We are a school robotics team that enters a yearly field-robot contest held in young maize.
We need a small four-wheeled field robot that drives the rows by itself.

1. We need one a year.
2. Rows are 750 mm apart on tilled soil, with sun, thrown soil and wet leaves. One wheel must cross a 40 mm clod while the other three stay on the ground. Whatever reaches out ahead of the wheels close to the soil must bear 70 N upward.
3. Top speed is 1.6 m/s. One charge lasts 4 hours of driving rows at a mean 1 m/s with everything switched on.
4. It enters every second row backwards, so it must see and steer equally well both ways. Its middle turns on a radius of 600 mm or less.
5. It travels upright in a box 800 x 550 x 850 mm, whatever its steering angle. Mass: 15 kg.
6. It carries equipment that we own, which draws 57 W in all:
   - two laser scanners, 60 x 60 x 86 mm, 270 degrees
   - a depth camera, 90 x 25 x 25 mm
   - a mini PC, 115 x 111 x 50 mm
   - a graphics computer, 105 x 105 x 65 mm
   - a wireless router, 170 x 224 x 34 mm
7. The scanners must see the stems within 110 mm of the soil. The camera looks from at least 650 mm.
8. It can be stopped by hand and by radio, within 1 m from top speed on the level, and stays stopped until someone resets it.
9. Our chargers suit 14.8 V lithium packs. The drive is rated 410 W. The battery is changed in the field without tools.
10. Parts beyond our own equipment should cost under 6,000 euros.
11. We have a school workshop with hand and CNC machines, printers and an electronics bench. Job shops nearby cast, mould, weld, machine, form and cut most materials, and model dealers, print services and catalogue houses deliver within days.

## Design

**What the field asks**

1. **Loads.** I reckon with 17 kg, so 167 N on four wheels. At a grip of 0.9 each 160 mm tyre pushes 37 N, which is 3 N m at the wheel. Rolling on tilled soil takes about 0.12 x 167 = 20 N. For knocks I take 5 g.

2. **Energy.** The team's equipment takes 57 W. Lights, boards, idle drives and losses bring the standing load to about 81 W, and driving to about 118 W, an estimate. Four hours are 472 Wh. A 14.8 V, 36 Ah pack holds 533 Wh, 480 of them usable. It needs high-energy cells: 184 x 86 x 68 mm and 2.25 kg.

**Two front ends**

3. **Steer both axles.** With front steering at 30 degrees, the rear axle's middle runs on 360/tan 30 + 160 = 784 mm, which misses 600. Skid steering must drag four tyres sideways: 4 x 37 N x 0.18 m = 27 N m, while both sides' thrust gives only 26. With both axles steered oppositely the radius is 180/tan 30 + 160 = 472 mm. The rear axle is the front one turned round, so one axle design serves twice.

4. **Scanners hang upside down, on the axles.** Upright above a guard, the window would begin about 98 mm over the soil and end near 136. Hung, it lies between 56 and 94 mm. On the axle it keeps that height while the body moves on its springs. A printed ski guards it from below. The tower's foot is bolted to an 8 mm ledge of the axle housing: 70 N at a 126 mm lever on a 36 x 8 section make 23 MPa.

**One motor for four wheels**

5. **One motor, two axle differentials.** Four wheel motors would need four controllers, and thrust couldn't move from an unloaded axle to the other. One motor serves the cost aim. I leave out a centre differential, so one axle still drives when the other is in the air. Silicone oil limits slip within each axle.

6. **Ratio.** At 16,500 rpm a 26:1 gearhead and 43:13 bevels turn the wheels at 192 rpm, or 1.6 m/s. The motor's 0.2 N m gives 4.8 N m at the centre shaft after losses, and 4 N m at each wheel against the 3 at which it slips.

7. **Centre drive.** Two equal 47-tooth, module 1 gears set the motor 47 mm above a straight shaft that feeds both axles. Telescopic cardan shafts, 74 mm between crosses in a range of 68 to 80, follow the axles. With one axle wedged and the other in the air, a cardan carries 4.8 of its 8 N m, and each wheel joint 4.8 x 43/13/2 = 7.9 of its 8 while the wheels point straight ahead. The controller's 40 A limit lets the motor give no more. At 30 degrees of steering the joints' torque would then peak at 7.9/cos 30 = 9.1 N m, so past 5 degrees the drive board must ask for 34 A at most, a limit that isn't programmed yet. That makes 34/40 x 9.1 = 7.7 N m in the joint, and leaves 3.4 at each wheel against the 3 at which it slips.

**Steering inside the rim**

8. **Kingpin in the wheel.** Beside the tyre, the kingpin would stand at least 43 mm from the tyre's middle, and thrust alone would ask 1.6 N m. Inside the rim it stands 16 mm away, and that falls to 0.6. With tyre twist and the joint's couple I estimate 2 N m at lock. A 60 mm arm on a 36 mm horn gives 1.67:1 straight ahead and 2.4:1 or more at lock, so the servo, which bears 1.2 N m, sees under 0.9.

9. **Sprung track rod.** It yields from 50 N, or 1.8 N m at the horn, so a clod doesn't strike the servo's gears. Lugs stop the knuckle at 32 degrees.

**Staying on the ground**

10. **Solid axles on four links.** Independent suspension would need arms at every wheel and would leave the scanners on the moving body. Oil shocks give 16 mm of bump and 9 of droop on 2 N/mm springs.

11. **Anti-roll bars.** The springs stand 64 mm from the middle and give 16 N m/rad an axle. Alone they would let 4.8 N m lean the body 8 degrees, onto the shocks' stops. A U of 4 mm spring wire on each axle adds an estimated 29 N m/rad and brings this to about 3 degrees.

**A bay for the battery, a deck for the computers**

12. **Phenolic laminate.** Carbon is stiffer but dearer. At 5 g the battery puts 110 N on its 4 mm shelf, which makes 9 MPa where phenolic bears about 100. The deck is 6 mm, two diameters for its M3 threads.

13. **Tall and light above.** A 20 mm slotted aluminium profile carries router, lamp and camera, the camera 747 mm up. A nylon hoop parts the leaves ahead of it, and its bridge braces the mast.

**Stopping**

14. **One changeover contactor.** Two stop buttons and a radio receiver lie in series with a self-holding relay. When it drops, the contactor takes the controller off the battery and lays it on a 0.33 ohm resistor, so drive and brake can't be on together. The robot brings 22 J and the rotor about 7. The computers stay on.

**Leads**

15. The main leads are 6 mm2, for 410/14.8 = 28 A behind a 50 A fuse. Each scanner's leads run in a wrapped loom over its tower, with slack for the axle. Grommets line the ways through deck and bulkheads.

**Making one robot**

- Laminate plates: routed, the tabbed ones with a 3 mm bit, so slots and tabs get 3.2 mm corner reliefs; tabs locate them for bonding.
- Axle housings, carriers, knuckles, gear case: milled 6061 aluminium; two dowels line up the bearing seats in the gear case's halves.
- Shafts: turned 42CrMo4, ground at the seats. Spur gears: the same steel, hobbed, with hardened teeth.
- Floor: laser-cut 2.5 mm aluminium, both ends turned up 30 degrees to ride over clods.
- Hood, hoop, rims, scanner brackets: PA12 sintered from powder, which needs no mould. Hood and hoop are 310 mm wide and need a large print bed.
- Tower backs and feet, stop holder: filament-printed PETG.
- Bought: motor with gearhead, differentials, joints, shocks, servos, tyres, bearings, electrical units.

**Assembly and service**

1. Screw centre drive and link blocks to the floor, and side plates and shelves to the blocks.
2. Build both axles; shim pinions and differentials.
3. Fit propeller shafts, links and anti-roll bars, then the axles.
4. Bond bulkheads and webs; fit shocks and towers.
5. Bond the deck; fit boards, computers and battery.
6. Fit hoop, mast, hood and wheels.

To change the battery, pull two plugs, open the strap, lift the pack's left end over its stop and draw it out to the left. The hood comes off after four screws, with the router's aerials swung up: back 8 mm, up 34, its plug pulled, then rearward.

**Check against the brief**

- One a year: met; nothing needs a mould.
- 40 mm clod: met. The axles tilt 6.5 degrees to each other; shared between them, that takes about 4 mm of the 9 mm droop, and the drive's lean 3 more. Springs and bars take about 7 N off a wheel's 42.
- 70 N on the guard: met, 23 MPa in the ledge and about 15 MPa at the guard's root, or 26 and 20 with the load at the very tip; the aluminium yields at about 270, PA12 at about 45.
- Soil, sun, wet leaves: to be tested. The bay's sides are open, so the speed controller is potted.
- 1.6 m/s: met, 192 rpm x 0.503 m; rolling takes 20 N x 1.6 = 32 W.
- 4 hours: to be tested; 480 Wh against 472 leaves 2%, with the holding brake's coil and the camera's servo not yet counted, and the cells' size and capacity must be confirmed when buying. If coil and servo take over 2 W together, the pack must grow.
- Both ways alike: met for the scanners and the steering, missed for sight by camera; the one camera looks only toward the mast's end. A small servo must turn it round for rows driven backwards, and its view past the router has to be tried. Radius: met, 472 mm of 600.
- Box of 800 x 550 x 850: met, 708 mm long, 440 wide (about 485 at full lock), 772 high with the camera nearly level. Rows: met, with over 130 mm free on each side even at full lock.
- 15 kg: missed, about 17 kg estimated, of which the battery for 4 hours is 2.25. Half the battery would save only 1.1, and I see no cheap cure: can you accept 17 kg plus the holding brake?
- Equipment carried: met, all six units have mounts at their sizes, and their 57 W are in the energy sum.
- Scanner height: met, 56 to 94 mm of 110. Camera: met, its lenses over 730 mm up at ride height at any tilt, against 650.
- Stop within 1 m: to be tested, estimated 0.6 m. Reset by hand only: met, as only the button pulls the relay in again. Staying stopped: missed on a slope.
- 14.8 V, 410 W: met, a 4S pack and a 410 W motor.
- Battery without tools: not shown. It passes its stop and the tyre with only a millimetre or two, and a swollen pack or a turned rear wheel can block it. The 14 mm stop must be lower and the way past the tyre wider.
- Cost: not costed; a priced parts list must show under 6,000 euros before you order. One motor, model-truck parts, phenolic sheet and no moulds serve it.

Two more weak spots stay open. With one axle wedged and the other in the air, the pinion's 608 bearing is at its static rating, and the wheel joints have almost no reserve, straight ahead or steered; a sudden jam adds the rotor's 7 J. Both need higher-rated parts or less current. The lowest screw heads are 43 mm over the soil, and 27 with the shocks fully in, where a clod can strike them; they need a skid shoe. The brake doesn't hold on a slope, where the robot creeps. That I don't accept: a spring-applied brake must hold the drive from the stop until someone presses reset. Its place must still be found, as only 7 mm are free behind the motor. It adds mass, and the pack spares only 8 Wh / 4 h = 2 W for its coil and the camera's servo.

The model that follows has neither the holding brake nor the turning camera yet. Don't build from it until both are in, the weak spots, the battery's way out and the cost are settled, and you have answered on the mass. What is marked "to be tested" needs the built robot.

design.py (build123d, millimetres) builds the pieces and their assembly, and ends with product, the parts list, where each made piece names the folder of its shop programs. Its other words: bodies: what moves as one, the first standing still; joins: how the copies of a body hold; joints: a tree, each at 0 in the pose drawn; stops: copies that meet at the end of a range; loops: pins that close a linkage; couples: gears, screws, belts and cables; rolls: how it runs on the floor; springs: their two ends; cables: drawn only; order: each copy with the way it comes from, and how far; show: about six seconds of the product at work; along: threaded on before the wire is fixed; yearly: how many are made in a year; spec: the ratings, loads, sizes and flows of such a product; drives: what moves each axis. Part 1 of 5:

FILE: design.py
"""Four-wheel-driven, four-wheel-steered robot for maize rows. +X is the mast end ("front"), +Y its left."""
import math
from collections import defaultdict
from contextlib import contextmanager
from functools import cache, partial

from build123d import *


# ---- main sizes
WHEELBASE = 360
AXLE_Z = 80  # the tyres' radius too
KINGPIN_Y, SCRUB = 160, 16  # the kingpin stands inside the wheel, this near to the tyre's middle
LOCK = 32  # degrees each way to the stops; the controller steers to 30
BUMP, DROOP = 16, 9  # shock travel
PLATE, DECK_T = 4, 6  # chassis laminate; the deck is two diameters thick for its M3 threads
CUTTER = 3  # router bit, which sets the reliefs in corners
PLAY = 0.05  # running fits
TIGHT = 0.02  # press fits
LEAD = 0.5  # lead-in chamfers
END_FLOAT, SHIM = 0.2, 0.3  # along a shaft between its bearings; a nominal pack of shims
SMA = 6.35  # the aerials' RP-SMA thread, 1/4-36
PITCH = {2.5: 0.45, 3: 0.5, 4: 0.7, 5: 0.8, 6: 1, SMA: 0.706}
CLEAR = {2.5: 2.9, 3: 3.4, 4: 4.5, 5: 5.5, 6: 6.6}

# ---- bearings: bore, outside, width, inner ring's outside
F688 = (8, 16, 5, 10.6)
B6801 = (12, 21, 5, 14.9)
B608 = (8, 22, 7, 12.5)
SEAT_D, SMALL_SEAT_D, PINION_SEAT_D = B6801[1] - 0.01, F688[1] - 0.01, B608[1] - 0.01  # K7
FLANGE_D, FLANGE_T = 18, 1.1  # of the F688-2RS
SHAFT, NECK_D = 8, B6801[0] + 0.01  # the differential's bearing seats are m5

# ---- axle differential, along its own axis from the spider cross
MODULE = 1
RING_TEETH, PINION_TEETH = 43, 13
SIDE_TEETH, SPIDER_TEETH = 16, 10
CASE_D, CASE_BORE, CASE_ROOM, CASE_END = 30, 21, 7.6, 11
HUB_FROM, HUB_TO = 14, 19  # bearing seats
CASE_SCREW_R = 12.75
SIDE_FROM, SIDE_FLOOR, SIDE_HUB, SIDE_BORE, SIDE_FLAT = 2.6, 3.6, 9, 6, 2.2
SPIDERS, CROSS_REACH = 4, 13
PIN = 3  # spider cross and all drive pins
DOWEL_SEAT = PIN - TIGHT  # an m6 dowel is always tight in it

# ---- axle: x outboard, y across, z up from its middle
HOUSING, HOUSING_W, HOUSING_BORE, HOUSING_CORNER = 60, 36, 45, 10
TUBE_SCREW_R, TUBE_FLANGE, TUBE_D, TUBE_BORE, TUBE_HOLLOW = 26.5, 5, 20, 9, 14
COVER_FROM, COVER_TO, COVER_SPIGOT, COVER_FLANGE, COVER_R, COVER_SCREW = 23, 43.7, 26, 4, 22, 13
HOUSING_SCREW_X = 15
LEDGE_Z, LEDGE_R = (-16, -8), 5.5  # the housing's ledge, which the tower's foot is bolted to, and the radius at its root
YOKE_D, YOKE_L, YOKE_FLOOR, YOKE_PIN, CROSS = 16, 19, 9, 14.5, 9  # universal joint, from its centre
TRUNNION = 6  # the middle of each ear
PINION_JOINT = COVER_TO + FLANGE_T + END_FLOAT + YOKE_L
CARRIER_FROM, CARRIER_TO, CARRIER_W, CARRIER_H, CARRIER_GAP = -40, -21, 26, 36, 20  # from the kingpin
CARRIER_SCREW = -33
JAW_L, JAW_GAP, JAW_PLAY = 5, 17.5, 0.03  # the carrier's jaws, on two flats of the tube
EAR_R, EAR_T, KNUCKLE_GAP = 7, 4.8, 38
KNUCKLE_FROM, KNUCKLE_TO, KNUCKLE_W = YOKE_L + FLANGE_T, 35.7, 24
STOP_LUG_R, STOP_LUG_ANGLE, STOP_LUG_H = (12.5, 19), 14, 5.5  # steering stop on the carrier: from and to, half its angle, height
KNUCKLE_H = KNUCKLE_GAP / 2 + EAR_T
BUSH_D, BUSH_FLANGE = 7, 11
ARM, HORN_ARM, ARM_R, ROD_T = 60, 36, 5, 5.8  # the knuckle's arm and the servo's: 1.67:1 straight ahead, 2.4:1 and more at lock
SERVO_SPAN, SERVO_ANGLE = 87, 24  # from the kingpin to the servo's axis
SERVO_X = SERVO_SPAN * math.sin(math.radians(SERVO_ANGLE))
SERVO_Y = KINGPIN_Y - SERVO_SPAN * math.cos(math.radians(SERVO_ANGLE))
ARM_ANGLE = SERVO_ANGLE + math.degrees(math.asin((ARM - HORN_ARM) / SERVO_SPAN))  # straight ahead, both arms stand square to the rod
TRACK_ROD = math.sqrt(SERVO_SPAN**2 - (ARM - HORN_ARM) ** 2)
SAVER_D, SAVER_FROM, SAVER_TO, SAVER_PLUNGER, SAVER_STROKE = 12, 9, 60, 4, 12  # the sprung rod's barrel, from the horn's pin
SERVO_W, SERVO_L, SERVO_H, SERVO_NOSE, DISC_D, DISC_T, DISC_PCD = 40, 61, 41, 13, 28, 4, 22
SERVO_HOLES = [(x, y) for x in (-15, 15) for y in (4, -40)]
SERVO_Z = HOUSING / 2 - SERVO_H
HORN_D, HORN_T, HORN_SINK = 30, 5, (5, 2.5)  # its screws' heads are sunk, to pass the rod's barrel
HEX_AF, HEX_PIN, HEX_SOCKET = 14, 41, 10  # wheel hexagon; its pin from the kingpin; its depth in the rim
WHEEL_SCREW, WHEEL_THREAD = 5, 7

# ---- wheel, along its axis from the tyre's inner wall
TYRE_W, CARCASS_R, BEAD_R, LUGS, LUG_W = 72, 74, 54.5, 12, 12
LUG_ROWS = [(-1, 80, 0), (8, 80, 8), (17, 80, 14.5), (25, 79.5, 19), (31, 78, 21.5), (34, 75.5, 22.5), (35.2, 72, 23)]  # across, radius, degrees behind the tip
DISC_R, RIM_WALL, RIM_FACE, DISC_WALL = 57.5, 2.5, 73, 4
SLOTS, SLOT_R, SLOT_SIZE = 20, 48.5, (6, 9)
CAP_D, CAP_T = 25, 4
WHEEL_FROM = SCRUB - TYRE_W / 2  # from the kingpin, as are the next two
HEX_TO, STUB_TO = WHEEL_FROM + RIM_FACE - DISC_WALL, WHEEL_FROM + RIM_FACE - 0.5

# ---- suspension
LINK_L, EYE_REACH, BALL_D, BALL_H, EYE_D, EYE_T = 100, 16, 9, 12, 13, 5
LINK_BAR, LOWER_BAR, FORK = (8, 14), (10, 20), BALL_H + 0.2
UPPER_STUD, LOWER_STUD, JAM_NUT = (4, 8), (5, 10), (8, 2.5)  # each ball end's thread and its length in the bar; across flats and height
ROLL_BAR_D, ROLL_BAR_DROP, ROLL_BAR_LEG, ROLL_BAR_BEND = 4, 9, 64, 8  # its legs run under the lower links
LINK_LUG, LINK_STEP = 20, 8  # only a lug at a lower link's chassis end holds the leg's tip, and the rest is stepped away, so the leg springs free
LINK_Y = 96  # chassis ends
LOWER_X, LOWER_Z, LOWER_AXLE_Y = 52, 62, 76
UPPER_X, UPPER_Z, UPPER_AXLE_Y = 70, 100, 36
LOWER_AXLE_X = LOWER_X + math.sqrt(LINK_L**2 - (LINK_Y - LOWER_AXLE_Y) ** 2) - WHEELBASE / 2
UPPER_AXLE_X = UPPER_X + math.sqrt(LINK_L**2 - (LINK_Y - UPPER_AXLE_Y) ** 2) - WHEELBASE / 2
MOUNT_T, MOUNT_SCREW_X = 12, -18
SHOCK_X, SHOCK_Z, SHOCK_L = 4, 42, 96  # lower eye on the axle, and eye to eye
SHOCK_Y = LOWER_AXLE_Y - MOUNT_T / 2 - BALL_H / 2
SPRING_D, SPRING_WIRE, SPRING_COILS, SPRING_FROM, SPRING_FITTED, SPRING_FREE = 25, 2.2, 10, 17, 62, 74.5  # 2 N/mm: 25 N at ride height, 7 N at full droop
SHOCK_ARM_T, SHOCK_ARM_SCREWS = 8, (184, 210)
SHOCK_ARM_Y = SHOCK_Y - BALL_H / 2 - SHOCK_ARM_T / 2

# ---- centre drive
SPUR_TEETH, SPUR_FROM, SPUR_TO, SPUR_HUB_D, SPUR_HUB_FROM, SPUR_SCREW_Z = 47, 3, 11, 22, -5, -1  # both gears are alike
GEARHEAD_RATIO, CENTRE_SHAFT, CENTRE_COLLAR = 26, B6801[0], 14.5
KEY, KEY_L, KEYSEAT, KEYWAY = 4, 14, 2.5, 1.8  # DIN 6885 A for a 12 mm shaft: the key, and the depths in shaft and hub
MOTOR_Z = AXLE_Z + MODULE * SPUR_TEETH
GEARCASE_END, GEARCASE_R = 22, 28
GEARCASE_SCREWS = [(s * 22.5, z) for s in (-1, 1) for z in (AXLE_Z - 22.5, MOTOR_Z + 22.5)]
GEARCASE_FEET = (-14, 14)
MOTOR_D, GEARHEAD_L, MOTOR_L, GEARHEAD_PILOT, GEARHEAD_PCD = 42, 38, 66, 25, 35
ENCODER_X, ENCODER_D, ENCODER_FLANGE, ENCODER_L, ENCODER_PILOT, ENCODER_SCREW_Y = -13, 30, 3, 12, 12, 11  # on the gear cover, over the gearhead's shaft
MAGNET_AF, MAGNET_H, MAGNET_GAP, MAGNET_STUD = 8, 4, 1, 6
CENTRE_JOINT = GEARCASE_END + 1 + YOKE_L
PROP_L = WHEELBASE / 2 - PINION_JOINT - CENTRE_JOINT
SLIP_AF, SLEEVE_D, SLEEVE_END, SLIP_END, SLIP_TRAVEL = 7, 13, 48, 54, 2  # each end from its own joint

# ---- chassis
FLOOR_Z, FLOOR_T = AXLE_Z - GEARCASE_R, 2.5  # top of the floor
FLOOR_X, FLOOR_RAMP, FLOOR_TURN, FLOOR_TONGUE = 46, 16, 30, 27  # its flat half length; length and angle of its ends
SHELF_Z, DECK_Z = 118, 220  # undersides
BAY_X, BAY_Y, BAY_GAP = 133, 104, 28  # inside of the bulkheads; half the width; half the gap between the shelves
BAY_WAIST, BAY_CORNER = 90, 106  # half the width beside the tyres, and where it begins
BLOCK_T, BLOCK_X, BLOCK_FOOT, BLOCK_SCREW_X, HEEL_SCREW_X = 16, 31, 45, 39, 21
SIDE_SCREWS = [(41, 50), (40, 83), (57, 96)]
TAB = 24
DECK_REAR, DECK_FRONT, DECK_Y = -146, 143, 152
DECK_TOP = DECK_Z + DECK_T

BULKHEAD_TABS, WEB_TABS = (-62, 62), (80,)  # the middle of each
WEB_Y = 30  # inner face of the webs beside the motor
BATTERY = ((-128, -42), (-92, 92), (125, 193))
PAD_T, STRAP_W, STRAP_T = 3, 20, 1.2
BATTERY_STOP_X, BATTERY_STOP_Y, BATTERY_STOP_H, BATTERY_TILT = 90, BATTERY[1][1] + 0.5, 14, 3.5  # the tilt takes the pack over its far stop and the tyre
PLUG_AT, PLUG_SIZE = (-78, -101), (22, 10)
HORN_Z, HORN_R, HORN_BACK, HORN_BOLT, HANGER_SCREWS = 148, 37, -82, (22, 178), (17, 29)
ESC = ((56, 106), (-84, -40), (122, 150))
ESC_SCREWS = [(81, -89), (111, -62)]

# ---- deck equipment: middle in x and y, then size
PC, GPU, GYRO = ((48, 78), (115, 111, 50)), ((-80, 80), (105, 105, 65)), ((-16, 2), (36, 26, 12))
FUSE, CONTACTOR, RADIO, CONVERTER = ((-28, -124), (46, 20, 20)), ((37, -125), (40, 28, 32)), ((-118, -114), (28, 40, 16)), ((82, 63), (74, 56, 32))
GUARD, GUARD_STUD, CONTACTOR_STUD = ((-16, -96), (30, 22, 10)), 9, 13
STEERING_FUSE = ((80, -126), (22, 14, 22))
SERVO_FUSES, RESISTOR, BALANCE = ((-16, 70), (30, 44, 22)), ((76, -66), (50, 16, 16)), ((-40, -110), (15, 8, 8))  # these hang under the deck
WINDOW = 70  # in the deck under each computer, whose base shuts it and gives off heat to the bay; under the boards the deck is closed
EAR, EAR_THICK = 6, {1: 2, -1: 2.5}  # from a unit's side to its fixing screws; the ears of those that stand and of those that hang
POWER_BOARD, CONTROL_BOARD = (100, 70), (70, 46)
BOARD_T, BOARD_MARGIN, STANDOFF = 1.6, 4, 8
POWER_BOARD_AT, CONTROL_BOARDS_AT = (64, -74), ((-96, -52), (-24, -52))  # all lie under the hood's roof, clear of its notch
DECK_WAYS = {"drive": (104, -120), "steering": (124, -86), "signal": (4, -19), "balance": (-52, -88), "front bus": (92, -20), "rear bus": (-118, -8)}
DECK_GROMMET, BULKHEAD_GROMMET = (14, 10, 18, DECK_T), (25, 19, 31, PLATE)  # hole, bore, flange, panel
BULKHEAD_WAY_Z = 198
OVER_PACK_Z, OVER_PACK_PITCH = BULKHEAD_WAY_Z + 6, 4.5  # the rear servos' leads pass the pack side by side, at the top of their grommet
POWER_PLUGS = {"battery": (-30, -27), "receiver": (-13.5, -30), "stop": (2.5, -30), "hood": (17, -30), "contactor": (33, -30), "state": (45, -19.5),
               "graphics": (-32, 28), "PC": (-18, 28), "router": (6, 29), "rear scanner": (19, 29), "front scanner": (32, 29), "drive board": (44, 7), "signal board": (44, -8)}
CONTROL_PLUGS = {"USB": (-18, 18), "rear bus": (0, 18), "front bus": (16, 18), "cells": (-16, -18), "pulse": (3, -18), "output 1": (19, -18), "supply": (30, 7), "output 2": (30, -6), "encoder": (-30, -6)}

# ---- hood, hoop and mast
RIM_T, RIM_TOP = 5, 237
STRIP_T, STRIP_Z, STRIP_H, LED_PITCH = 3, 230, 12, 12
HOOD_REAR, HOOD_FRONT, HOOD_Y, HOOD_WALL = -147, 130, 155, 2.5
HOOD_EAVES, HOOD_CROWN, HOOD_CORNER = 332, 351, 16
HOOD_NOTCH_X, HOOD_NOTCH_Y = 24, 38
HOOD_SCREWS = [(x, y) for x in (-100, 100) for y in (-141, 141)]
BRIDGE_X, BRIDGE_END, BRIDGE_CROWN, BRIDGE_LEG = (131, 146), 284, 312, 134
FOOT_FLOAT = 0.75  # each way across, in the slots of deck and rim: the printed bridge's feet come out up to 0.8 nearer or further apart
HOOP_NOSE, HOOP_TAB, HOOP_Z, HOOP_T, HOOP_EDGE, HOOP_SEAM = 290, 122, (243, 275), 5, 1.2, 138
SPLASH_T, SPLASH_WAY = 2, (31, 265)  # the wall in the bridge's arch; half width and top of its way for leads and air, beside the mast
SEAM = (0.8, 0.6)  # width and depth
HOOD_STOP_AT, RESET_AT = (HOOD_REAR, 110, 306), (HOOD_REAR, 66, 310)  # on the hood's rear wall
RESET_D, JACK_AF, JACK_WALL, JACK_NUT, JACK_GRIP = 12, 8, 3, 2, 6  # reset button; the aerials' RP-SMA jack, its panel, its nut and the thread left for the aerial
HOOD_BACK, HOOD_LIFT = 8, 34  # it is drawn back from the bridge and lifted, and then slides off to the rear, under the router
MAST_X, MAST, MAST_TOP, SLOT_W, SLOT_LIP, SLOT_DEEP = 131, 20, 722, 5, 1.8, 6.3
CLAMP_T = 5  # walls that are screwed to the mast
FOOT_SCREW_Z, BRIDGE_SCREWS_Z = 238, (283, 302)
CORNER, CORNER_SCREWS = 57, (18, 45)  # the mast's corner bracket, from its heel
HOLDER_Z, STOP_X, STOP_PANEL, STOP_ARM_T = (314, 340), 48, 3, 14
ROUTER_AT, ROUTER_LEAN, ROUTER_W, ROUTER_H, ROUTER_T = (57, 0, 395), 7, 170, 224, 34
ROUTER_FIXINGS, ROUTER_SCREW_Y = ((86, 488), (196, 632)), 25  # height on the router, height on the mast
ROUTER_CASE_SCREWS = [(s * 73, z) for s in (-1, 1) for z in (30, 180)]
AERIAL_L, AERIAL_AT, AERIAL_DROOP, STOP_AERIAL_AT = 165, (27, 10), {1: 13, -1: 8}, (139, 52, 352)
HEAD_Z, HEAD_SCREW_Z, KNOB_Z = 672, 692, 706
LAMP_AT, LAMP_D, LAMP_H = (127, -33, 668), 36, 58
CAMERA_Z, CAMERA_TILT, CAMERA = 747, 33, (25, 90, 25)
PIVOT, PIVOT_R, PIVOT_EARS, CRADLE_TAIL, TILT_RANGE = (-18, 0, -18), 7, (10, 7), (20, 6), (-30, 7)  # from the camera's middle; the cradle's ear and the head's

# ---- towers and scanners, from the axle
TOWER_X, FOOT_SCREWS = 64, [(43, 0), (56, 0)]  # the tower's inner face; the bolts through axle plate and foot into the housing's ledge
TOWER_W, TOWER_Z, BACK_T, SPACER_T = 96, (-34, 156), 10, 10
TOWER_SCREWS_Z, TOWER_SCREW_Y, TOWER_TOP_SCREWS = (2, 55), 10, [(-38, 140), (38, 140)]
SCANNER, SCANNER_X, SCANNER_TOP, SCANNER_BODY, SCANNER_H, SCANNER_SCREWS = 60, 137, 62, 48, 86, 51
SCANNER_PLUG = (101, 8, SCANNER_TOP + 10)
BRACKET_T, BRACKET_Y, ROOF_T, GUARD_T, GUARD_RIM, GUARD_TIP = 6, 32, 4, 4, 12, SCANNER_X + 37

X, Y, Z = Vector(1, 0, 0), Vector(0, 1, 0), Vector(0, 0, 1)
CUT = Mode.SUBTRACT
STANDING = (Align.CENTER, Align.CENTER, Align.MIN)


# ======================================================================== features
def polar(r, degrees):
    return r * math.cos(math.radians(degrees)), r * math.sin(math.radians(degrees))


def diagonals(r):
    return [polar(r, 45 + 90 * k) for k in range(4)]


def facing(at, along, x_dir=None):
    """The place whose z axis runs from at in the direction along."""
    along = Vector(along).normalized()
    return Plane(at, x_dir or (Y if abs(along.X) > 0.9 else X - along * along.X), along).location


def outline(points, plane=Plane.XY, radius=0):
    """A closed sketch through (u, v) or (u, v, corner radius)."""
    with BuildSketch(plane) as sketch:
        with BuildLine():
            Polyline(*[p[:2] for p in points], close=True)
        make_face()
        for u, v, r in [(*p, radius)[:3] for p in points]:
            if r:
                fillet(sketch.vertices().sort_by_distance((u, v, 0))[0], r)
    return sketch.sketch


def mirrored(half):
    """A whole outline from its half at v > 0."""
    return half + [(u, -v, *r) for u, v, *r in reversed(half) if v]


def turned(profile, mode=Mode.ADD):
    """Revolves (radius, z) about Z."""
    revolve(outline(profile, Plane.XZ), Axis.Z, mode=mode)


def prism(points, plane, start, end, radius=0, mode=Mode.ADD):
    extrude(outline(points, plane.offset(start), radius), end - start, dir=plane.z_dir, mode=mode)


def block(x, y, z, radius=0, mode=Mode.ADD):
    prism([(x[0], y[0]), (x[1], y[0]), (x[1], y[1]), (x[0], y[1])], Plane.XY, *sorted(z), radius, mode)


def boss(at, along, d, length, mode=Mode.ADD):
    with Locations(facing(at, along)):
        Cylinder(d / 2, length, align=STANDING, mode=mode)


def hole(at, along, d, depth):
    boss(at, along, d, depth, CUT)


def tapped(at, along, d, depth):
    """A blind metric thread, and its drill's run-on."""
    hole(at, along, d, depth)
    hole(at, along, d - PITCH[d], depth + 2 * PITCH[d])


def lead_in(at, along, d, size=LEAD):
    with Locations(facing(at, along)):
        Cone(d / 2 + size, d / 2, size, align=STANDING, mode=CUT)


def ring_seam(inner, outer, low, high):
    turned([(inner, low), (outer, low), (outer, high), (inner, high)], CUT)


def hexagon(at, along, af, length, mode=Mode.ADD):
    prism([polar(af / math.sqrt(3), 60 * k) for k in range(6)], Plane(facing(at, along)), 0, length, mode=mode)


def slot(a, b, width, plane, start, end, mode=CUT):
    with BuildSketch(plane.offset(start)) as sketch:
        SlotArc(Edge.make_line(a, b), width)
    extrude(sketch.sketch, end - start, dir=plane.z_dir, mode=mode)


SIDEWAYS = Plane((0, 0, 0), X, -Y)  # sketches in x and z, extruded toward -y
ENDWAYS = Plane((0, 0, 0), Y, X)  # sketches in y and z, extruded toward +x


# ======================================================================== standard parts
CAP_HEADS = {2.5: (4.5, 2.5, 2), 3: (5.5, 3, 2.5), 4: (7, 4, 3), 5: (8.5, 5, 4)}  # diameter, height, key
BUTTON_HEADS = {3: (5.7, 1.65, 2), 4: (7.6, 2.2, 2.5), 5: (9.5, 2.75, 3), 6: (10.5, 3.3, 4)}


def make_cap_screw(d, length):
    head, high, key = CAP_HEADS[d]
    with BuildPart() as screw:
        turned([(0, -length), (0.4 * d, -length), (d / 2, 0.1 * d - length), (d / 2, 0), (head / 2, 0), (head / 2, 0.9 * high), (0.45 * head, high), (0, high)])
        hexagon((0, 0, high), -Z, key, 0.55 * high, CUT)
    return screw.part


def make_button_screw(d, length):
    head, high, key = BUTTON_HEADS[d]
    with BuildPart() as screw:
        turned([(0, -length), (0.4 * d, -length), (d / 2, 0.1 * d - length), (d / 2, 0), (head / 2, 0), (head / 2, 0.15 * high), (0.4 * head, 0.6 * high), (0.24 * head, high), (0, high)])
        hexagon((0, 0, high), -Z, key, 0.6 * high, CUT)
    return screw.part


def make_tapping_screw(d, length):
    with BuildPart() as screw:
        turned([(0, -length), (0.1 * d, -length), (d / 2, 0.8 * d - length), (d / 2, 0), (0.95 * d, 0), (0.95 * d, 0.48 * d), (0.62 * d, 0.83 * d), (0, 0.83 * d)])
        for x, y in ((0.5 * d, 0.1 * d), (0.1 * d, 0.5 * d)):
            block((-x, x), (-y, y), (0.4 * d, d), mode=CUT)
    return screw.part


def make_set_screw(d, length):
    with BuildPart() as screw:
        turned([(0, -length), (0.38 * d, -length), (d / 2, 0.12 * d - length), (d / 2, 0), (0, 0)])
        hexagon((0, 0, 0), -Z, d / 2, d / 2, CUT)
    return screw.part


def make_shoulder_screw(d, thread, under, head, high):
    with BuildPart() as screw:
        neck = thread / 2
        turned([(0, -under), (0.38 * thread, -under), (thread / 2, 0.4 - under), (thread / 2, -neck), (0.37 * thread, -neck), (0.37 * thread, 0), (d / 2, 0), (d / 2, 6), (head / 2, 6),
                (head / 2, 5.7 + high), (head / 2 - 0.3, 6 + high), (0, 6 + high)])
        hexagon((0, 0, 6 + high), -Z, d / 2, high / 2, CUT)
    return screw.part


LOCK_NUTS = {3: (5.5, 2.4, 4), 4: (7, 3.2, 5)}  # across flats, height of the hexagon, height


def make_lock_nut(d):
    af, flats, high = LOCK_NUTS[d]
    with BuildPart() as nut:
        hexagon((0, 0, 0), Z, af, flats)
        turned([(0, flats), (0.47 * af, flats), (0.4 * af, high), (0, high)])
        hole((0, 0, 0), Z, d, high)
    return nut.part


def make_sleeve(bore, d, start, end):
    with BuildPart() as sleeve:
        turned([(bore / 2, start), (d / 2, start), (d / 2, end), (bore / 2, end)])
    return sleeve.part


def make_dowel(length):
    with BuildPart() as pin:
        boss((0, 0, 0), Z, PIN, length)
        chamfer(pin.edges().filter_by(GeomType.CIRCLE), 0.3)
    return pin.part


def make_key():
    """Along Z; it stands out of its shaft toward +X."""
    with BuildPart() as key:
        keyseat(CENTRE_SHAFT / 2 - KEYSEAT + KEY, Mode.ADD)
    return key.part


def keyseat(to=CENTRE_SHAFT, mode=CUT, shift=0):
    middle, half = (SPUR_HUB_FROM + SPUR_TO) / 2 + shift, (KEY_L - KEY) / 2
    slot((0, middle - half), (0, middle + half), KEY, ENDWAYS, CENTRE_SHAFT / 2 - KEYSEAT, to, mode)


def make_spring_pin(length):
    """ISO 8752, as fitted."""
    with BuildPart() as pin:
        turned([(PIN / 2 - 0.6, 0), (PIN / 2 - 0.3, 0), (PIN / 2, 0.6), (PIN / 2, length - 0.6), (PIN / 2 - 0.3, length), (PIN / 2 - 0.6, length)])
        block((0, PIN), (-0.18, 0.18), (0, length), mode=CUT)
    return pin.part


def make_grommet(size):
    """Its cone is pushed through the panel, which lies under z = 0."""
    (seat, bore, flange), panel, barb = [d / 2 for d in size[:3]], size[3], 0.7
    with BuildPart() as grommet:
        turned([(bore, 2), (flange, 2), (flange, 0), (seat, 0), (seat, -panel), (seat + barb, -panel), (seat - barb, -panel - 3), (bore, -panel - 3)])
    return grommet.part


def make_inner_ring(size):
    return make_sleeve(size[0], size[3], 0, size[2])


def make_outer_ring(size, flanged=False):
    _, d, wide, inner = size
    with BuildPart() as ring:
        boss((0, 0, 0), Z, d, wide)
        if flanged:
            boss((0, 0, 0), Z, FLANGE_D, FLANGE_T)
        hole((0, 0, 0), Z, inner + 0.1, wide)
        for z, way in ((0, Z), (wide, -Z)):
            hole((0, 0, z), way, d - 2, 0.3)  # the seals lie below the faces
    return ring.part


# ======================================================================== catalogue units, as their data sheets give them
HEXAGON_STANDOFF_MALE_M = 3  # both threads, major diameter
HEXAGON_STANDOFF_MALE_PITCH = 0.5  # thread pitch
HEXAGON_STANDOFF_MALE_L = 8  # length of the hexagon, the height that it gives
HEXAGON_STANDOFF_MALE_STUD = 6  # stud length
HEXAGON_STANDOFF_MALE_AF = 5.5  # width across flats
HEXAGON_STANDOFF_MALE_DEPTH = 6  # female thread depth


def make_hexagon_standoff_male_standoff():
    up, down = (Align.CENTER, Align.CENTER, Align.MIN), (Align.CENTER, Align.CENTER, Align.MAX)
    with BuildPart() as standoff:
        Cylinder(0.59 * HEXAGON_STANDOFF_MALE_AF, HEXAGON_STANDOFF_MALE_L, align=up)
        chamfer(standoff.edges().filter_by(GeomType.CIRCLE), 0.08 * HEXAGON_STANDOFF_MALE_AF)  # turned ends, which cut the hexagon's corners
        with BuildSketch():
            RegularPolygon(HEXAGON_STANDOFF_MALE_AF / 2, 6, major_radius=False, rotation=30)
        extrude(amount=HEXAGON_STANDOFF_MALE_L, mode=Mode.INTERSECT)
        with Locations((0, 0, HEXAGON_STANDOFF_MALE_L)):
            Cylinder(HEXAGON_STANDOFF_MALE_M / 2, HEXAGON_STANDOFF_MALE_DEPTH, align=down, mode=Mode.SUBTRACT)  # female thread, at its major diameter
        Cylinder(HEXAGON_STANDOFF_MALE_M / 2 - 0.65 * HEXAGON_STANDOFF_MALE_PITCH, 1.5 * HEXAGON_STANDOFF_MALE_PITCH, align=down)  # undercut
        with Locations((0, 0, -1.5 * HEXAGON_STANDOFF_MALE_PITCH)):
            Cylinder(HEXAGON_STANDOFF_MALE_M / 2, HEXAGON_STANDOFF_MALE_STUD - 1.5 * HEXAGON_STANDOFF_MALE_PITCH, align=down)  # stud
        chamfer(standoff.edges().group_by(Axis.Z)[0], 0.6 * HEXAGON_STANDOFF_MALE_PITCH)
    return standoff.part


SLOT_NUT_THREAD = 4  # thread diameter
SLOT_NUT_L = 11.5  # length along the groove
SLOT_NUT_W = 8  # width under the lips
SLOT_NUT_B = 3.7  # thickness under the lips
SLOT_NUT_EDGE = 2.4  # height of the upright sides, above the bevels
SLOT_NUT_NECK = 4.8  # width of the rib that stands in the opening
SLOT_NUT_RIB = 0.8  # height of that rib
SLOT_NUT_END = 4  # from the thread's axis to the near end
SLOT_NUT_BALL = 2  # diameter of the sprung ball
SLOT_NUT_OUT = 0.8  # the ball stands out, pressed in by the groove's floor


def make_slot_nut_nut():
    low = SLOT_NUT_W / 2 - (SLOT_NUT_B - SLOT_NUT_EDGE)  # half the width of the underside, between 45 degree bevels
    with BuildPart() as nut:
        with BuildSketch(Plane.YZ.offset(-SLOT_NUT_END)):
            with BuildLine():
                Polyline((-SLOT_NUT_W / 2, 0), (-SLOT_NUT_W / 2, -SLOT_NUT_EDGE), (-low, -SLOT_NUT_B), (low, -SLOT_NUT_B), (SLOT_NUT_W / 2, -SLOT_NUT_EDGE), (SLOT_NUT_W / 2, 0),
                         (SLOT_NUT_NECK / 2, 0), (SLOT_NUT_NECK / 2, SLOT_NUT_RIB), (-SLOT_NUT_NECK / 2, SLOT_NUT_RIB), (-SLOT_NUT_NECK / 2, 0), close=True)
            make_face()
        extrude(amount=SLOT_NUT_L)
        with Locations((SLOT_NUT_L - SLOT_NUT_END - SLOT_NUT_BALL / 2 - 0.6, 0, SLOT_NUT_BALL / 2 - SLOT_NUT_B - SLOT_NUT_OUT)):
            Sphere(SLOT_NUT_BALL / 2)  # the sprung ball, which presses on the groove's floor
        Cylinder(SLOT_NUT_THREAD / 2, 4 * SLOT_NUT_B, mode=Mode.SUBTRACT)
    return nut.part


EMERGENCY_STOP_D = 16  # threaded body in the hole
EMERGENCY_STOP_COLLAR = 20  # collar diameter
EMERGENCY_STOP_COLLAR_H = 5  # collar height
EMERGENCY_STOP_HEAD = 30  # mushroom head diameter
EMERGENCY_STOP_HEAD_H = 14  # head height
EMERGENCY_STOP_RISE = 27  # head's top above the panel, without a key
EMERGENCY_STOP_TRAVEL = 4  # travel to the latch
EMERGENCY_STOP_KEY_D = 0  # lock barrel in the head, 0 for twist release
EMERGENCY_STOP_PANEL = 2  # panel thickness that it is drawn for
EMERGENCY_STOP_MAX_PANEL = 3.5  # thickest panel
EMERGENCY_STOP_NUT = 20  # fixing ring diameter
EMERGENCY_STOP_NUT_H = 4  # fixing ring height
EMERGENCY_STOP_DEEP = 28  # depth behind the panel's front, without solder tabs
EMERGENCY_STOP_BLOCK_W = 8.8  # width of one contact block
EMERGENCY_STOP_BLOCK_L = 17.8  # length of the contact blocks
EMERGENCY_STOP_BLOCKS = 2  # contact blocks side by side
EMERGENCY_STOP_SCREW = 0  # head of a terminal screw, turned from behind (0: solder tabs)
EMERGENCY_STOP_TERM_W = 2.8  # solder tab's width (0: screw terminals)
EMERGENCY_STOP_TERM_T = 0.5  # solder tab's thickness
EMERGENCY_STOP_TERM_L = 6  # solder tab's length


def make_emergency_stop_body():
    with BuildPart() as body:
        Cylinder(EMERGENCY_STOP_COLLAR / 2, EMERGENCY_STOP_COLLAR_H, align=(Align.CENTER, Align.CENTER, Align.MIN))
        fillet(body.edges().group_by(Axis.Z)[-1], 1.2)
        Cylinder(EMERGENCY_STOP_D / 2, EMERGENCY_STOP_MAX_PANEL + EMERGENCY_STOP_NUT_H + 2, rotation=(180, 0, 0), align=(Align.CENTER, Align.CENTER, Align.MIN))
        with Locations((0, 0, EMERGENCY_STOP_COLLAR_H)):
            Cylinder(0.41 * EMERGENCY_STOP_D + 0.15, 2 * EMERGENCY_STOP_TRAVEL + 2, mode=Mode.SUBTRACT)  # the head's stem slides here
    return body.part


def make_emergency_stop_head():
    with BuildPart() as head:
        with Locations((0, 0, EMERGENCY_STOP_RISE - EMERGENCY_STOP_HEAD_H / 2)):
            Cylinder(EMERGENCY_STOP_HEAD / 2, EMERGENCY_STOP_HEAD_H)
        fillet(head.edges().group_by(Axis.Z)[-1], 0.5 * EMERGENCY_STOP_HEAD_H)
        fillet(head.edges().group_by(Axis.Z)[0], 1.5)
        with Locations((0, 0, EMERGENCY_STOP_COLLAR_H - 0.8)):
            Cylinder(0.41 * EMERGENCY_STOP_D, EMERGENCY_STOP_RISE - EMERGENCY_STOP_COLLAR_H - 2, align=(Align.CENTER, Align.CENTER, Align.MIN))
        if EMERGENCY_STOP_KEY_D:
            with Locations((0, 0, EMERGENCY_STOP_RISE - 1)):
                Cylinder(EMERGENCY_STOP_KEY_D / 2, 5, align=(Align.CENTER, Align.CENTER, Align.MIN))
            with Locations((0, 0, EMERGENCY_STOP_RISE + 4)):
                Box(2, 0.55 * EMERGENCY_STOP_KEY_D, 6, mode=Mode.SUBTRACT)  # keyway
        else:
            with BuildSketch(Plane.XY.offset(EMERGENCY_STOP_RISE)):  # arrows that show the way to turn
                for a in (0, 120, 240):
                    SlotArc(CenterArc((0, 0), 0.19 * EMERGENCY_STOP_HEAD, a, 60), 0.035 * EMERGENCY_STOP_HEAD)
                    with Locations(Location((0.19 * EMERGENCY_STOP_HEAD * math.cos(math.radians(a)), 0.19 * EMERGENCY_STOP_HEAD * math.sin(math.radians(a)), 0), (0, 0, a + 30))):
                        RegularPolygon(0.07 * EMERGENCY_STOP_HEAD, 3)
            extrude(amount=-0.7, mode=Mode.SUBTRACT)
    return head.part


def make_emergency_stop_nut():
    with BuildPart() as nut:
        with Locations((0, 0, -EMERGENCY_STOP_PANEL - EMERGENCY_STOP_NUT_H / 2)):
            Cylinder(EMERGENCY_STOP_NUT / 2, EMERGENCY_STOP_NUT_H)
            with PolarLocations(EMERGENCY_STOP_NUT / 2, 12):
                Cylinder(0.05 * EMERGENCY_STOP_NUT, EMERGENCY_STOP_NUT_H, mode=Mode.SUBTRACT)
            Cylinder(EMERGENCY_STOP_D / 2, EMERGENCY_STOP_NUT_H, mode=Mode.SUBTRACT)
    return nut.part


def make_emergency_stop_contacts():
    top = -EMERGENCY_STOP_MAX_PANEL - EMERGENCY_STOP_NUT_H - 2
    with BuildPart() as contacts:
        with Locations((0, 0, top - 3)):
            Box(EMERGENCY_STOP_COLLAR, EMERGENCY_STOP_COLLAR, 6)  # coupling on the body's end
        fillet(contacts.edges().filter_by(Axis.Z), 2)
        with Locations((0, 0, (top - 6 - EMERGENCY_STOP_DEEP) / 2)):
            with GridLocations(EMERGENCY_STOP_BLOCK_W, 0, EMERGENCY_STOP_BLOCKS, 1):
                Box(EMERGENCY_STOP_BLOCK_W - 0.3, EMERGENCY_STOP_BLOCK_L, EMERGENCY_STOP_DEEP + top - 6)
        if EMERGENCY_STOP_SCREW:
            with GridLocations(EMERGENCY_STOP_BLOCK_W, EMERGENCY_STOP_BLOCK_L, EMERGENCY_STOP_BLOCKS, 2):
                with Locations((0, 0, 8 - EMERGENCY_STOP_DEEP)):
                    Box(4.5, 12, 4.5, mode=Mode.SUBTRACT)  # the wire goes in at the block's end
            with GridLocations(EMERGENCY_STOP_BLOCK_W, EMERGENCY_STOP_BLOCK_L - 10, EMERGENCY_STOP_BLOCKS, 2):
                with Locations((0, 0, -EMERGENCY_STOP_DEEP)):
                    Cylinder(EMERGENCY_STOP_SCREW / 2 + 0.5, 6, mode=Mode.SUBTRACT)
                with Locations((0, 0, 2.2 - EMERGENCY_STOP_DEEP)):
                    Cylinder(EMERGENCY_STOP_SCREW / 2, 2.4)  # terminal screw, sunk
                with Locations((0, 0, 1 - EMERGENCY_STOP_DEEP)):
                    Box(EMERGENCY_STOP_SCREW, 1, 1.6, mode=Mode.SUBTRACT)
        else:
            with Locations((0, 0, -EMERGENCY_STOP_DEEP - EMERGENCY_STOP_TERM_L / 2)):
                with GridLocations(EMERGENCY_STOP_BLOCK_W, EMERGENCY_STOP_BLOCK_L - 1.6 * EMERGENCY_STOP_TERM_W, EMERGENCY_STOP_BLOCKS, 2):
                    Box(EMERGENCY_STOP_TERM_W, EMERGENCY_STOP_TERM_T, EMERGENCY_STOP_TERM_L)
    return contacts.part


# ======================================================================== gears and differentials
def bevel_teeth(teeth, mate, face, shift, hub):
    """A straight bevel gear with its cone's apex at the origin and a gap on +X. hub: its profile from the heel round to the toe."""
    cone, reach = math.atan2(teeth, mate), MODULE * math.hypot(teeth, mate) / 2
    pitch_r, toe = MODULE * teeth / 2, 1 - face / reach
    tip, root = MODULE * (1 + shift), MODULE * (shift - 1.2)
    virtual, pressure = pitch_r / math.cos(cone), math.radians(20)
    on_back_cone = lambda h: (pitch_r + h * math.cos(cone), reach * math.cos(cone) - h * math.sin(cone))
    (tip_r, tip_z), (heel_r, heel_z) = on_back_cone(tip), on_back_cone(root - 0.3)
    turned([(toe * heel_r, toe * heel_z), (toe * tip_r, toe * tip_z), (tip_r, tip_z), (heel_r, heel_z), *hub(heel_r, toe * heel_z)])
    thick = MODULE * (math.pi / 2 + 2 * shift * math.tan(pressure)) - 0.06  # with backlash
    middle, flank = Vector(math.sin(cone), 0, math.cos(cone)), []
    for h in (root, -0.3 * MODULE, 0.35 * tip, tip + 0.05):
        roll = math.acos(min(1, virtual * math.cos(pressure) / (virtual + h)))
        half = math.pi / teeth - (thick / 2 / virtual + math.tan(pressure) - pressure - math.tan(roll) + roll) / math.cos(cone)
        r, z = on_back_cone(h)
        ray = Vector(r * math.cos(half), r * math.sin(half), z)
        flank.append(ray * (reach / ray.dot(middle)))
    section = [*flank, Vector(flank[-1].X, 0, flank[-1].Z) + Vector(middle.Z, 0, -middle.X), *[Vector(p.X, -p.Y, p.Z) for p in reversed(flank)]]
    gap = Solid.make_loft([Wire.make_polygon([p * size for p in section]) for size in (toe - 0.01, 1.01)], ruled=True)
    with PolarLocations(0, teeth):
        add(gap, mode=CUT)


NECK = [(B6801[3] / 2 - 0.5, CASE_END), (B6801[3] / 2 - 0.5, HUB_FROM - SHIM), (NECK_D / 2, HUB_FROM - SHIM), (NECK_D / 2, HUB_TO - LEAD), (NECK_D / 2 - LEAD, HUB_TO),
        ((SIDE_HUB + PLAY) / 2, HUB_TO), ((SIDE_HUB + PLAY) / 2, CASE_ROOM)]  # at each end of the differential: a bearing outside, a side gear's hub inside


def make_ring_gear():
    with BuildPart() as gear:
        bevel_teeth(RING_TEETH, PINION_TEETH, 6, -0.35, lambda r, z: [(r, CASE_END), *NECK, (CASE_D / 2, CASE_ROOM), (CASE_D / 2, z)])
        for x, y in diagonals(CASE_SCREW_R):
            hole((x, y, CASE_END), -Z, CLEAR[2.5], CASE_END)
    return gear.part


def make_bevel_pinion():
    seat, end = COVER_FROM - SHIM, PINION_JOINT - YOKE_FLOOR
    with BuildPart() as gear:
        bevel_teeth(PINION_TEETH, RING_TEETH, 6, 0.35, lambda r, z: [(r, seat), (SHAFT / 2, seat), (SHAFT / 2, end - LEAD), (SHAFT / 2 - LEAD, end), (0, end), (0, z)])
        hole((0, -SHAFT, PINION_JOINT - YOKE_PIN), Y, PIN, 2 * SHAFT)
    return gear.part


def make_side_gear():
    """Its hub runs in the case; the blind bore has a flat and a funnel for the half shaft."""
    back = CASE_ROOM - 0.1
    with BuildPart() as gear:
        bevel_teeth(SIDE_TEETH, SPIDER_TEETH, 3, -0.3, lambda r, z: [(r, back), (SIDE_HUB / 2, back), (SIDE_HUB / 2, HUB_TO), (0, HUB_TO), (0, SIDE_FROM), (4.3, SIDE_FROM), (4.3, z)])
        with BuildSketch(Plane.XY.offset(SIDE_FLOOR)):
            Circle(SIDE_BORE / 2)
            split(bisect_by=Plane.YZ.offset(SIDE_FLAT), keep=Keep.BOTTOM)
        extrude(amount=HUB_TO, mode=CUT)
        lead_in((0, 0, HUB_TO), -Z, 2 * SIDE_FLAT - 0.2, 1.8)
    return gear.part


def make_spider_gear():
    with BuildPart() as gear:
        bevel_teeth(SPIDER_TEETH, SIDE_TEETH, 3, 0.3, lambda r, z: [(r, 9.6), (2, 10.2), ((PIN + PLAY) / 2, 10.2), ((PIN + PLAY) / 2, z)])
    return gear.part


def make_spider_cross():
    """Two pins, halved into each other."""
    with BuildPart() as cross:
        Box(PIN + 0.6, PIN + 0.6, PIN + 0.6)
        for way in (X, Y):
            boss(way * -CROSS_REACH, way, PIN, 2 * CROSS_REACH)
    return cross.part


def make_differential_case():
    r = (CASE_D - PLAY) / 2
    with BuildPart() as case:
        turned([*[(u, -z) for u, z in NECK], (CASE_BORE / 2, -CASE_ROOM), (CASE_BORE / 2, CASE_ROOM), (r, CASE_ROOM), (r, LEAD - CASE_END), (r - LEAD, -CASE_END)])
        for x, y in ((CROSS_REACH, PIN / 2), (PIN / 2, CROSS_REACH)):
            block((-x, x), (-y, y), (-PIN / 2, CASE_ROOM), mode=CUT)
        for x, y in diagonals(CASE_SCREW_R):
            tapped((x, y, CASE_ROOM), -Z, 2.5, 8)
    return case.part


def spur_teeth(teeth, start, end):
    """Cuts involute gaps, the first on +X."""
    pitch_r, pressure = MODULE * teeth / 2, math.radians(20)
    base, root = pitch_r * math.cos(pressure), pitch_r - 1.25 * MODULE
    flank = []
    for r in (max(base, root), pitch_r - 0.5 * MODULE, pitch_r, pitch_r + 0.5 * MODULE, pitch_r + 1.1 * MODULE):
        roll = math.acos(base / r)
        flank.append(polar(r, math.degrees((math.pi * MODULE / 4 + 0.04) / pitch_r - math.tan(pressure) + pressure + math.tan(roll) - roll)))
    with BuildSketch(Plane.XY.offset(start)) as gap:
        with BuildLine():
            Spline(*flank)
            Spline(*[(x, -y) for x, y in flank])
            Line(flank[-1], (flank[-1][0], -flank[-1][1]))
            x, y = flank[0]
            Polyline((x, y), *([(root, y), (root, -y)] if base > root else []), (x, -y))
        make_face()
    with PolarLocations(0, teeth):
        add(Solid.extrude(gap.sketch.face(), Z * (end - start)), mode=CUT)


SPUR_R = MODULE * (SPUR_TEETH / 2 + 1)

SPUR_PROFILE = [(CENTRE_SHAFT / 2, SPUR_HUB_FROM), (SPUR_HUB_D / 2 - LEAD, SPUR_HUB_FROM), (SPUR_HUB_D / 2, SPUR_HUB_FROM + LEAD), (SPUR_HUB_D / 2, SPUR_FROM - 2 * LEAD),
                (SPUR_HUB_D / 2 + 2 * LEAD, SPUR_FROM), (SPUR_R, SPUR_FROM), (SPUR_R, SPUR_TO), (CENTRE_SHAFT / 2 + LEAD, SPUR_TO), (CENTRE_SHAFT / 2, SPUR_TO - LEAD)]


def make_spur_gear():
    """The key carries the torque; the set screw opposite only keeps the gear against its shoulder."""
    with BuildPart() as gear:
        turned(SPUR_PROFILE)
        spur_teeth(SPUR_TEETH, SPUR_FROM, SPUR_TO)
        block((0, CENTRE_SHAFT / 2 + KEYWAY), (-KEY / 2, KEY / 2), (SPUR_HUB_FROM, SPUR_TO), mode=CUT)
        hole((0, 0, SPUR_SCREW_Z), -X, 4, SPUR_HUB_D / 2)
    return gear.part


# ======================================================================== shafts
def fork(length):
    """Half of a model truck's cross joint: its hub points to +Z, its ears lie on X."""
    turned([(0, -4), (YOKE_D / 2, -4), (YOKE_D / 2, length - 1.5), (F688[3] / 2, length - 0.5), (F688[3] / 2, length), (0, length)])
    prism(mirrored([(-4, 0), (-4, 4, 3.9), (8, 4), (8, 9), (length, 9)])[1:], Plane((0, 0, 0), Z, X), -9, 9, mode=Mode.INTERSECT)
    block((-CROSS / 2 - 0.1, CROSS / 2 + 0.1), (-9, 9), (-5, 8), mode=CUT)
    hole((-9, 0, 0), X, 4 + PLAY, 18)


def make_yoke():
    with BuildPart() as yoke:
        fork(YOKE_L)
        hole((0, 0, YOKE_L), -Z, SHAFT, YOKE_L - YOKE_FLOOR)
        hole((0, -9, YOKE_PIN), Y, PIN, 18)
    return yoke.part


def make_cross():
    with BuildPart() as cross:
        Box(CROSS, CROSS, CROSS - 2)
        for way in (X, Y):
            boss(way * -7.7, way, 4, 15.4)
    return cross.part


NOSE_D, NOSE_FROM, NOSE_TO, SHANK_D = SIDE_BORE - PLAY, SIDE_FLOOR + 0.4, HUB_TO + 0.4, SHAFT - 0.1
HALF_SHAFT_SEAT, HALF_SHAFT_END = KINGPIN_Y + CARRIER_TO - F688[2], KINGPIN_Y - YOKE_FLOOR
HALF_SHAFT_PROFILE = [(0, NOSE_FROM), (NOSE_D / 2 - 1, NOSE_FROM), (NOSE_D / 2, NOSE_FROM + 1.5), (NOSE_D / 2, NOSE_TO), (SHANK_D / 2 - LEAD, NOSE_TO), (SHANK_D / 2, NOSE_TO + LEAD), (SHANK_D / 2, HALF_SHAFT_SEAT),
                      (SHAFT / 2, HALF_SHAFT_SEAT), (SHAFT / 2, HALF_SHAFT_END - LEAD), (SHAFT / 2 - LEAD, HALF_SHAFT_END), (0, HALF_SHAFT_END)]


def make_half_shaft():
    """Its tapered nose finds the side gear; its shank slips through the carrier's bearing, which fits only on the last length."""
    with BuildPart() as shaft:
        turned(HALF_SHAFT_PROFILE)
        block((SIDE_FLAT - PLAY, SHAFT), (-SHAFT, SHAFT), (0, NOSE_TO), mode=CUT)
        hole((0, -SHAFT, KINGPIN_Y - YOKE_PIN), Y, PIN, 2 * SHAFT)
    return shaft.part


CENTRE_END, CENTRE_STEP = CENTRE_JOINT - YOKE_FLOOR, CENTRE_JOINT - YOKE_L
CENTRE_TIP = [(0, CENTRE_END), (SHAFT / 2 - LEAD, CENTRE_END), (SHAFT / 2, CENTRE_END - LEAD), (SHAFT / 2, CENTRE_STEP), (CENTRE_SHAFT / 2 - LEAD, CENTRE_STEP), (CENTRE_SHAFT / 2, CENTRE_STEP - LEAD)]
CENTRE_PROFILE = [*CENTRE_TIP, (CENTRE_SHAFT / 2, HUB_FROM), (CENTRE_COLLAR / 2, HUB_FROM), (CENTRE_COLLAR / 2, SPUR_TO), (CENTRE_SHAFT / 2, SPUR_TO), *[(r, -z) for r, z in reversed(CENTRE_TIP)]]


def make_centre_shaft():
    """One shaft drives both axles, so neither can spin alone."""
    with BuildPart() as shaft:
        turned(CENTRE_PROFILE)
        keyseat()
        for s in (-1, 1):
            hole((-SHAFT, 0, s * (CENTRE_JOINT - YOKE_PIN)), X, PIN, 2 * SHAFT)
    return shaft.part


SPACER_FROM = END_FLOAT - HUB_FROM
SPACER_PROFILE = [((CENTRE_SHAFT + 0.1) / 2, SPACER_FROM), (CENTRE_COLLAR / 2, SPACER_FROM), (CENTRE_COLLAR / 2, SPUR_HUB_FROM), ((CENTRE_SHAFT + 0.1) / 2, SPUR_HUB_FROM)]


def make_gear_spacer():
    with BuildPart() as spacer:
        turned(SPACER_PROFILE)
    return spacer.part


STUB_PROFILE = [(0, YOKE_FLOOR), (SHAFT / 2 - LEAD, YOKE_FLOOR), (SHAFT / 2, YOKE_FLOOR + LEAD), (SHAFT / 2, STUB_TO - LEAD), (SHAFT / 2 - LEAD, STUB_TO), (0, STUB_TO)]


def make_stub_axle():
    with BuildPart() as stub:
        turned(STUB_PROFILE)
        for z in (YOKE_PIN, HEX_PIN):
            hole((0, -SHAFT, z), Y, PIN, 2 * SHAFT)
        tapped((0, 0, STUB_TO), -Z, WHEEL_SCREW, WHEEL_THREAD)
    return stub.part


SLIP_ROOT = 13


def make_slip_shaft():
    with BuildPart() as shaft:
        fork(SLIP_ROOT)
        hexagon((0, 0, SLIP_ROOT), Z, SLIP_AF - 0.1, SLIP_END - SLIP_ROOT)
    return shaft.part


def make_slip_sleeve():
    with BuildPart() as sleeve:
        fork(SLIP_ROOT)
        boss((0, 0, SLIP_ROOT - 2), Z, SLEEVE_D, SLEEVE_END - SLIP_ROOT + 2)
        hexagon((0, 0, SLEEVE_END), -Z, SLIP_AF, SLEEVE_END - SLIP_ROOT - 2, CUT)
    return sleeve.part


# ======================================================================== axle
COVER_HOLES = [(a * COVER_SCREW, b * COVER_SCREW) for a in (-1, 1) for b in (-1, 1)]


def make_axle_housing():
    """Its ledge carries the scanner's tower: 70 N on the guard make 9 N m at the ledge's root, 23 MPa, and 400 N in the outer bolt."""
    h, w, c, (low, high) = HOUSING / 2, HOUSING_W / 2, HOUSING / 2 - HOUSING_CORNER, LEDGE_Z
    with BuildPart() as housing:
        prism([(h, c), (c, h), (-c, h), (-h, c), (-h, -c), (-c, -h), (c, -h), (c + h + low, low, LEDGE_R), (TOWER_X, low), (TOWER_X, high), (h, high, LEDGE_R)], SIDEWAYS, -w, w)
        for x, y in FOOT_SCREWS:
            hole((x, y, low), Z, 4, high - low)
        hole((0, -w, 0), Y, HOUSING_BORE, HOUSING_W)
        hole((-h, 0, 0), X, COVER_SPIGOT, h)
        lead_in((-h, 0, 0), X, COVER_SPIGOT)
        for s in (-1, 1):
            lead_in((0, s * w, 0), -s * Y, HOUSING_BORE)
            tapped((s * HOUSING_SCREW_X, 0, h), -Z, 4, 7.2)
        for x, z in diagonals(TUBE_SCREW_R):
            for s in (-1, 1):
                tapped((x, s * w, z), -s * Y, 3, 8)
        for y, z in COVER_HOLES:
            tapped((-h, y, z), X, 3, 6.8)
    return housing.part


TUBE_END, TUBE_SHOULDER, TUBE_BACK = KINGPIN_Y + CARRIER_TO - F688[2], KINGPIN_Y + CARRIER_FROM, HOUSING_W / 2 + TUBE_FLANGE
HOLLOW_TO, FLATS_FROM = TUBE_SHOULDER - JAW_L - 6, TUBE_SHOULDER - JAW_L - END_FLOAT
TUBE_PROFILE = [(SEAT_D / 2 + LEAD, HUB_FROM + 0.2), ((HOUSING_BORE - PLAY) / 2 - LEAD, HUB_FROM + 0.2), ((HOUSING_BORE - PLAY) / 2, HUB_FROM + 0.2 + LEAD), ((HOUSING_BORE - PLAY) / 2, HOUSING_W / 2),
                (HOUSING / 2 - LEAD, HOUSING_W / 2), (HOUSING / 2 - LEAD, TUBE_BACK), ((TUBE_D - PLAY) / 2 + 3, TUBE_BACK), ((TUBE_D - PLAY) / 2, TUBE_BACK + 3), ((TUBE_D - PLAY) / 2, TUBE_SHOULDER),
                ((F688[1] - PLAY) / 2, TUBE_SHOULDER), ((F688[1] - PLAY) / 2, TUBE_END - LEAD), ((F688[1] - PLAY) / 2 - LEAD, TUBE_END), (TUBE_BORE / 2, TUBE_END), (TUBE_BORE / 2, HOLLOW_TO + 0.9),
                (TUBE_HOLLOW / 2, HOLLOW_TO), (TUBE_HOLLOW / 2, HUB_TO + 1), (8.5, HUB_TO + 1), (8.5, HUB_TO), (SEAT_D / 2, HUB_TO), (SEAT_D / 2, HUB_FROM + 0.2 + LEAD)]


def make_axle_tube():
    with BuildPart() as tube:
        turned(TUBE_PROFILE)
        for s in (-1, 1):  # flats for the carrier's jaws
            block((s * (JAW_GAP - JAW_PLAY) / 2, s * TUBE_D), (-TUBE_D, TUBE_D), (FLATS_FROM, TUBE_SHOULDER), mode=CUT)
        for x, y in diagonals(TUBE_SCREW_R):
            hole((x, y, HOUSING_W / 2), Z, CLEAR[3], TUBE_FLANGE)
        hole((-TUBE_D, 0, KINGPIN_Y + CARRIER_SCREW), X, 3, 2 * TUBE_D)
    return tube.part


COVER_SHOULDER = COVER_FROM + B608[2]  # takes the pinion's thrust
COVER_PROFILE = [(PINION_SEAT_D / 2 + 0.3, COVER_FROM), ((COVER_SPIGOT - PLAY) / 2 - LEAD, COVER_FROM), ((COVER_SPIGOT - PLAY) / 2, COVER_FROM + LEAD), ((COVER_SPIGOT - PLAY) / 2, HOUSING / 2),
                 (COVER_R, HOUSING / 2), (COVER_R, HOUSING / 2 + COVER_FLANGE), (10.5, HOUSING / 2 + COVER_FLANGE), (10.5, COVER_TO - LEAD), (10.5 - LEAD, COVER_TO), (SMALL_SEAT_D / 2 + 0.3, COVER_TO),
                 (SMALL_SEAT_D / 2, COVER_TO - 0.3), (SMALL_SEAT_D / 2, COVER_SHOULDER + 1), (9.3, COVER_SHOULDER), (PINION_SEAT_D / 2, COVER_SHOULDER), (PINION_SEAT_D / 2, COVER_FROM + 0.3)]


def make_pinion_cover():
    with BuildPart() as cover:
        turned(COVER_PROFILE)
        for x, y in COVER_HOLES:
            hole((x, y, HOUSING / 2), Z, CLEAR[3], COVER_FLANGE)
    return cover.part


def inboard(r, degrees):
    """A place beside the kingpin, by its angle from the axle."""
    return polar(r, degrees - 90)


def make_carrier():
    """The C that holds the kingpins, with the steering's stop lug on top. Origin on the kingpin line, +Y toward the wheel.
    Its jaws clock it on the tube's flats within 0.2 degrees, and take the 2.6 N m of a driven turn at 35 MPa; the two screws only keep it on."""
    w, h, tip, jaw = CARRIER_W / 2, CARRIER_H / 2, CARRIER_FROM - JAW_L, JAW_GAP / 2
    with BuildPart() as carrier:
        with BuildSketch(Plane.XY.offset(-h)):
            Polygon((-w, tip), (w, tip), (w, CARRIER_SCREW + 4), (EAR_R, 0), (-EAR_R, 0), (-w, CARRIER_SCREW + 4), align=None)
            Circle(EAR_R)
        extrude(amount=CARRIER_H)
        prism(mirrored([(2 * EAR_R, CARRIER_GAP / 2), (CARRIER_TO, CARRIER_GAP / 2)]), ENDWAYS, -w, w, mode=CUT)
        prism([inboard(r, s * STOP_LUG_ANGLE) for s in (-1, 1) for r in STOP_LUG_R[::s]], Plane.XY, h, h + STOP_LUG_H, 0.5)
        hole((0, CARRIER_FROM, 0), Y, SMALL_SEAT_D, CARRIER_TO - CARRIER_FROM)
        prism([(s * x, y) for s in (1, -1) for x, y in ((jaw + LEAD, tip), (jaw, tip + LEAD), (jaw, CARRIER_FROM))[::s]], Plane.XY, -h, h, mode=CUT)
        hole((0, 0, -h), Z, 4, CARRIER_H)
        hole((-w, CARRIER_SCREW, 0), X, CLEAR[3], CARRIER_W)
    return carrier.part


ARM_TIP = polar(ARM, 180 + ARM_ANGLE)
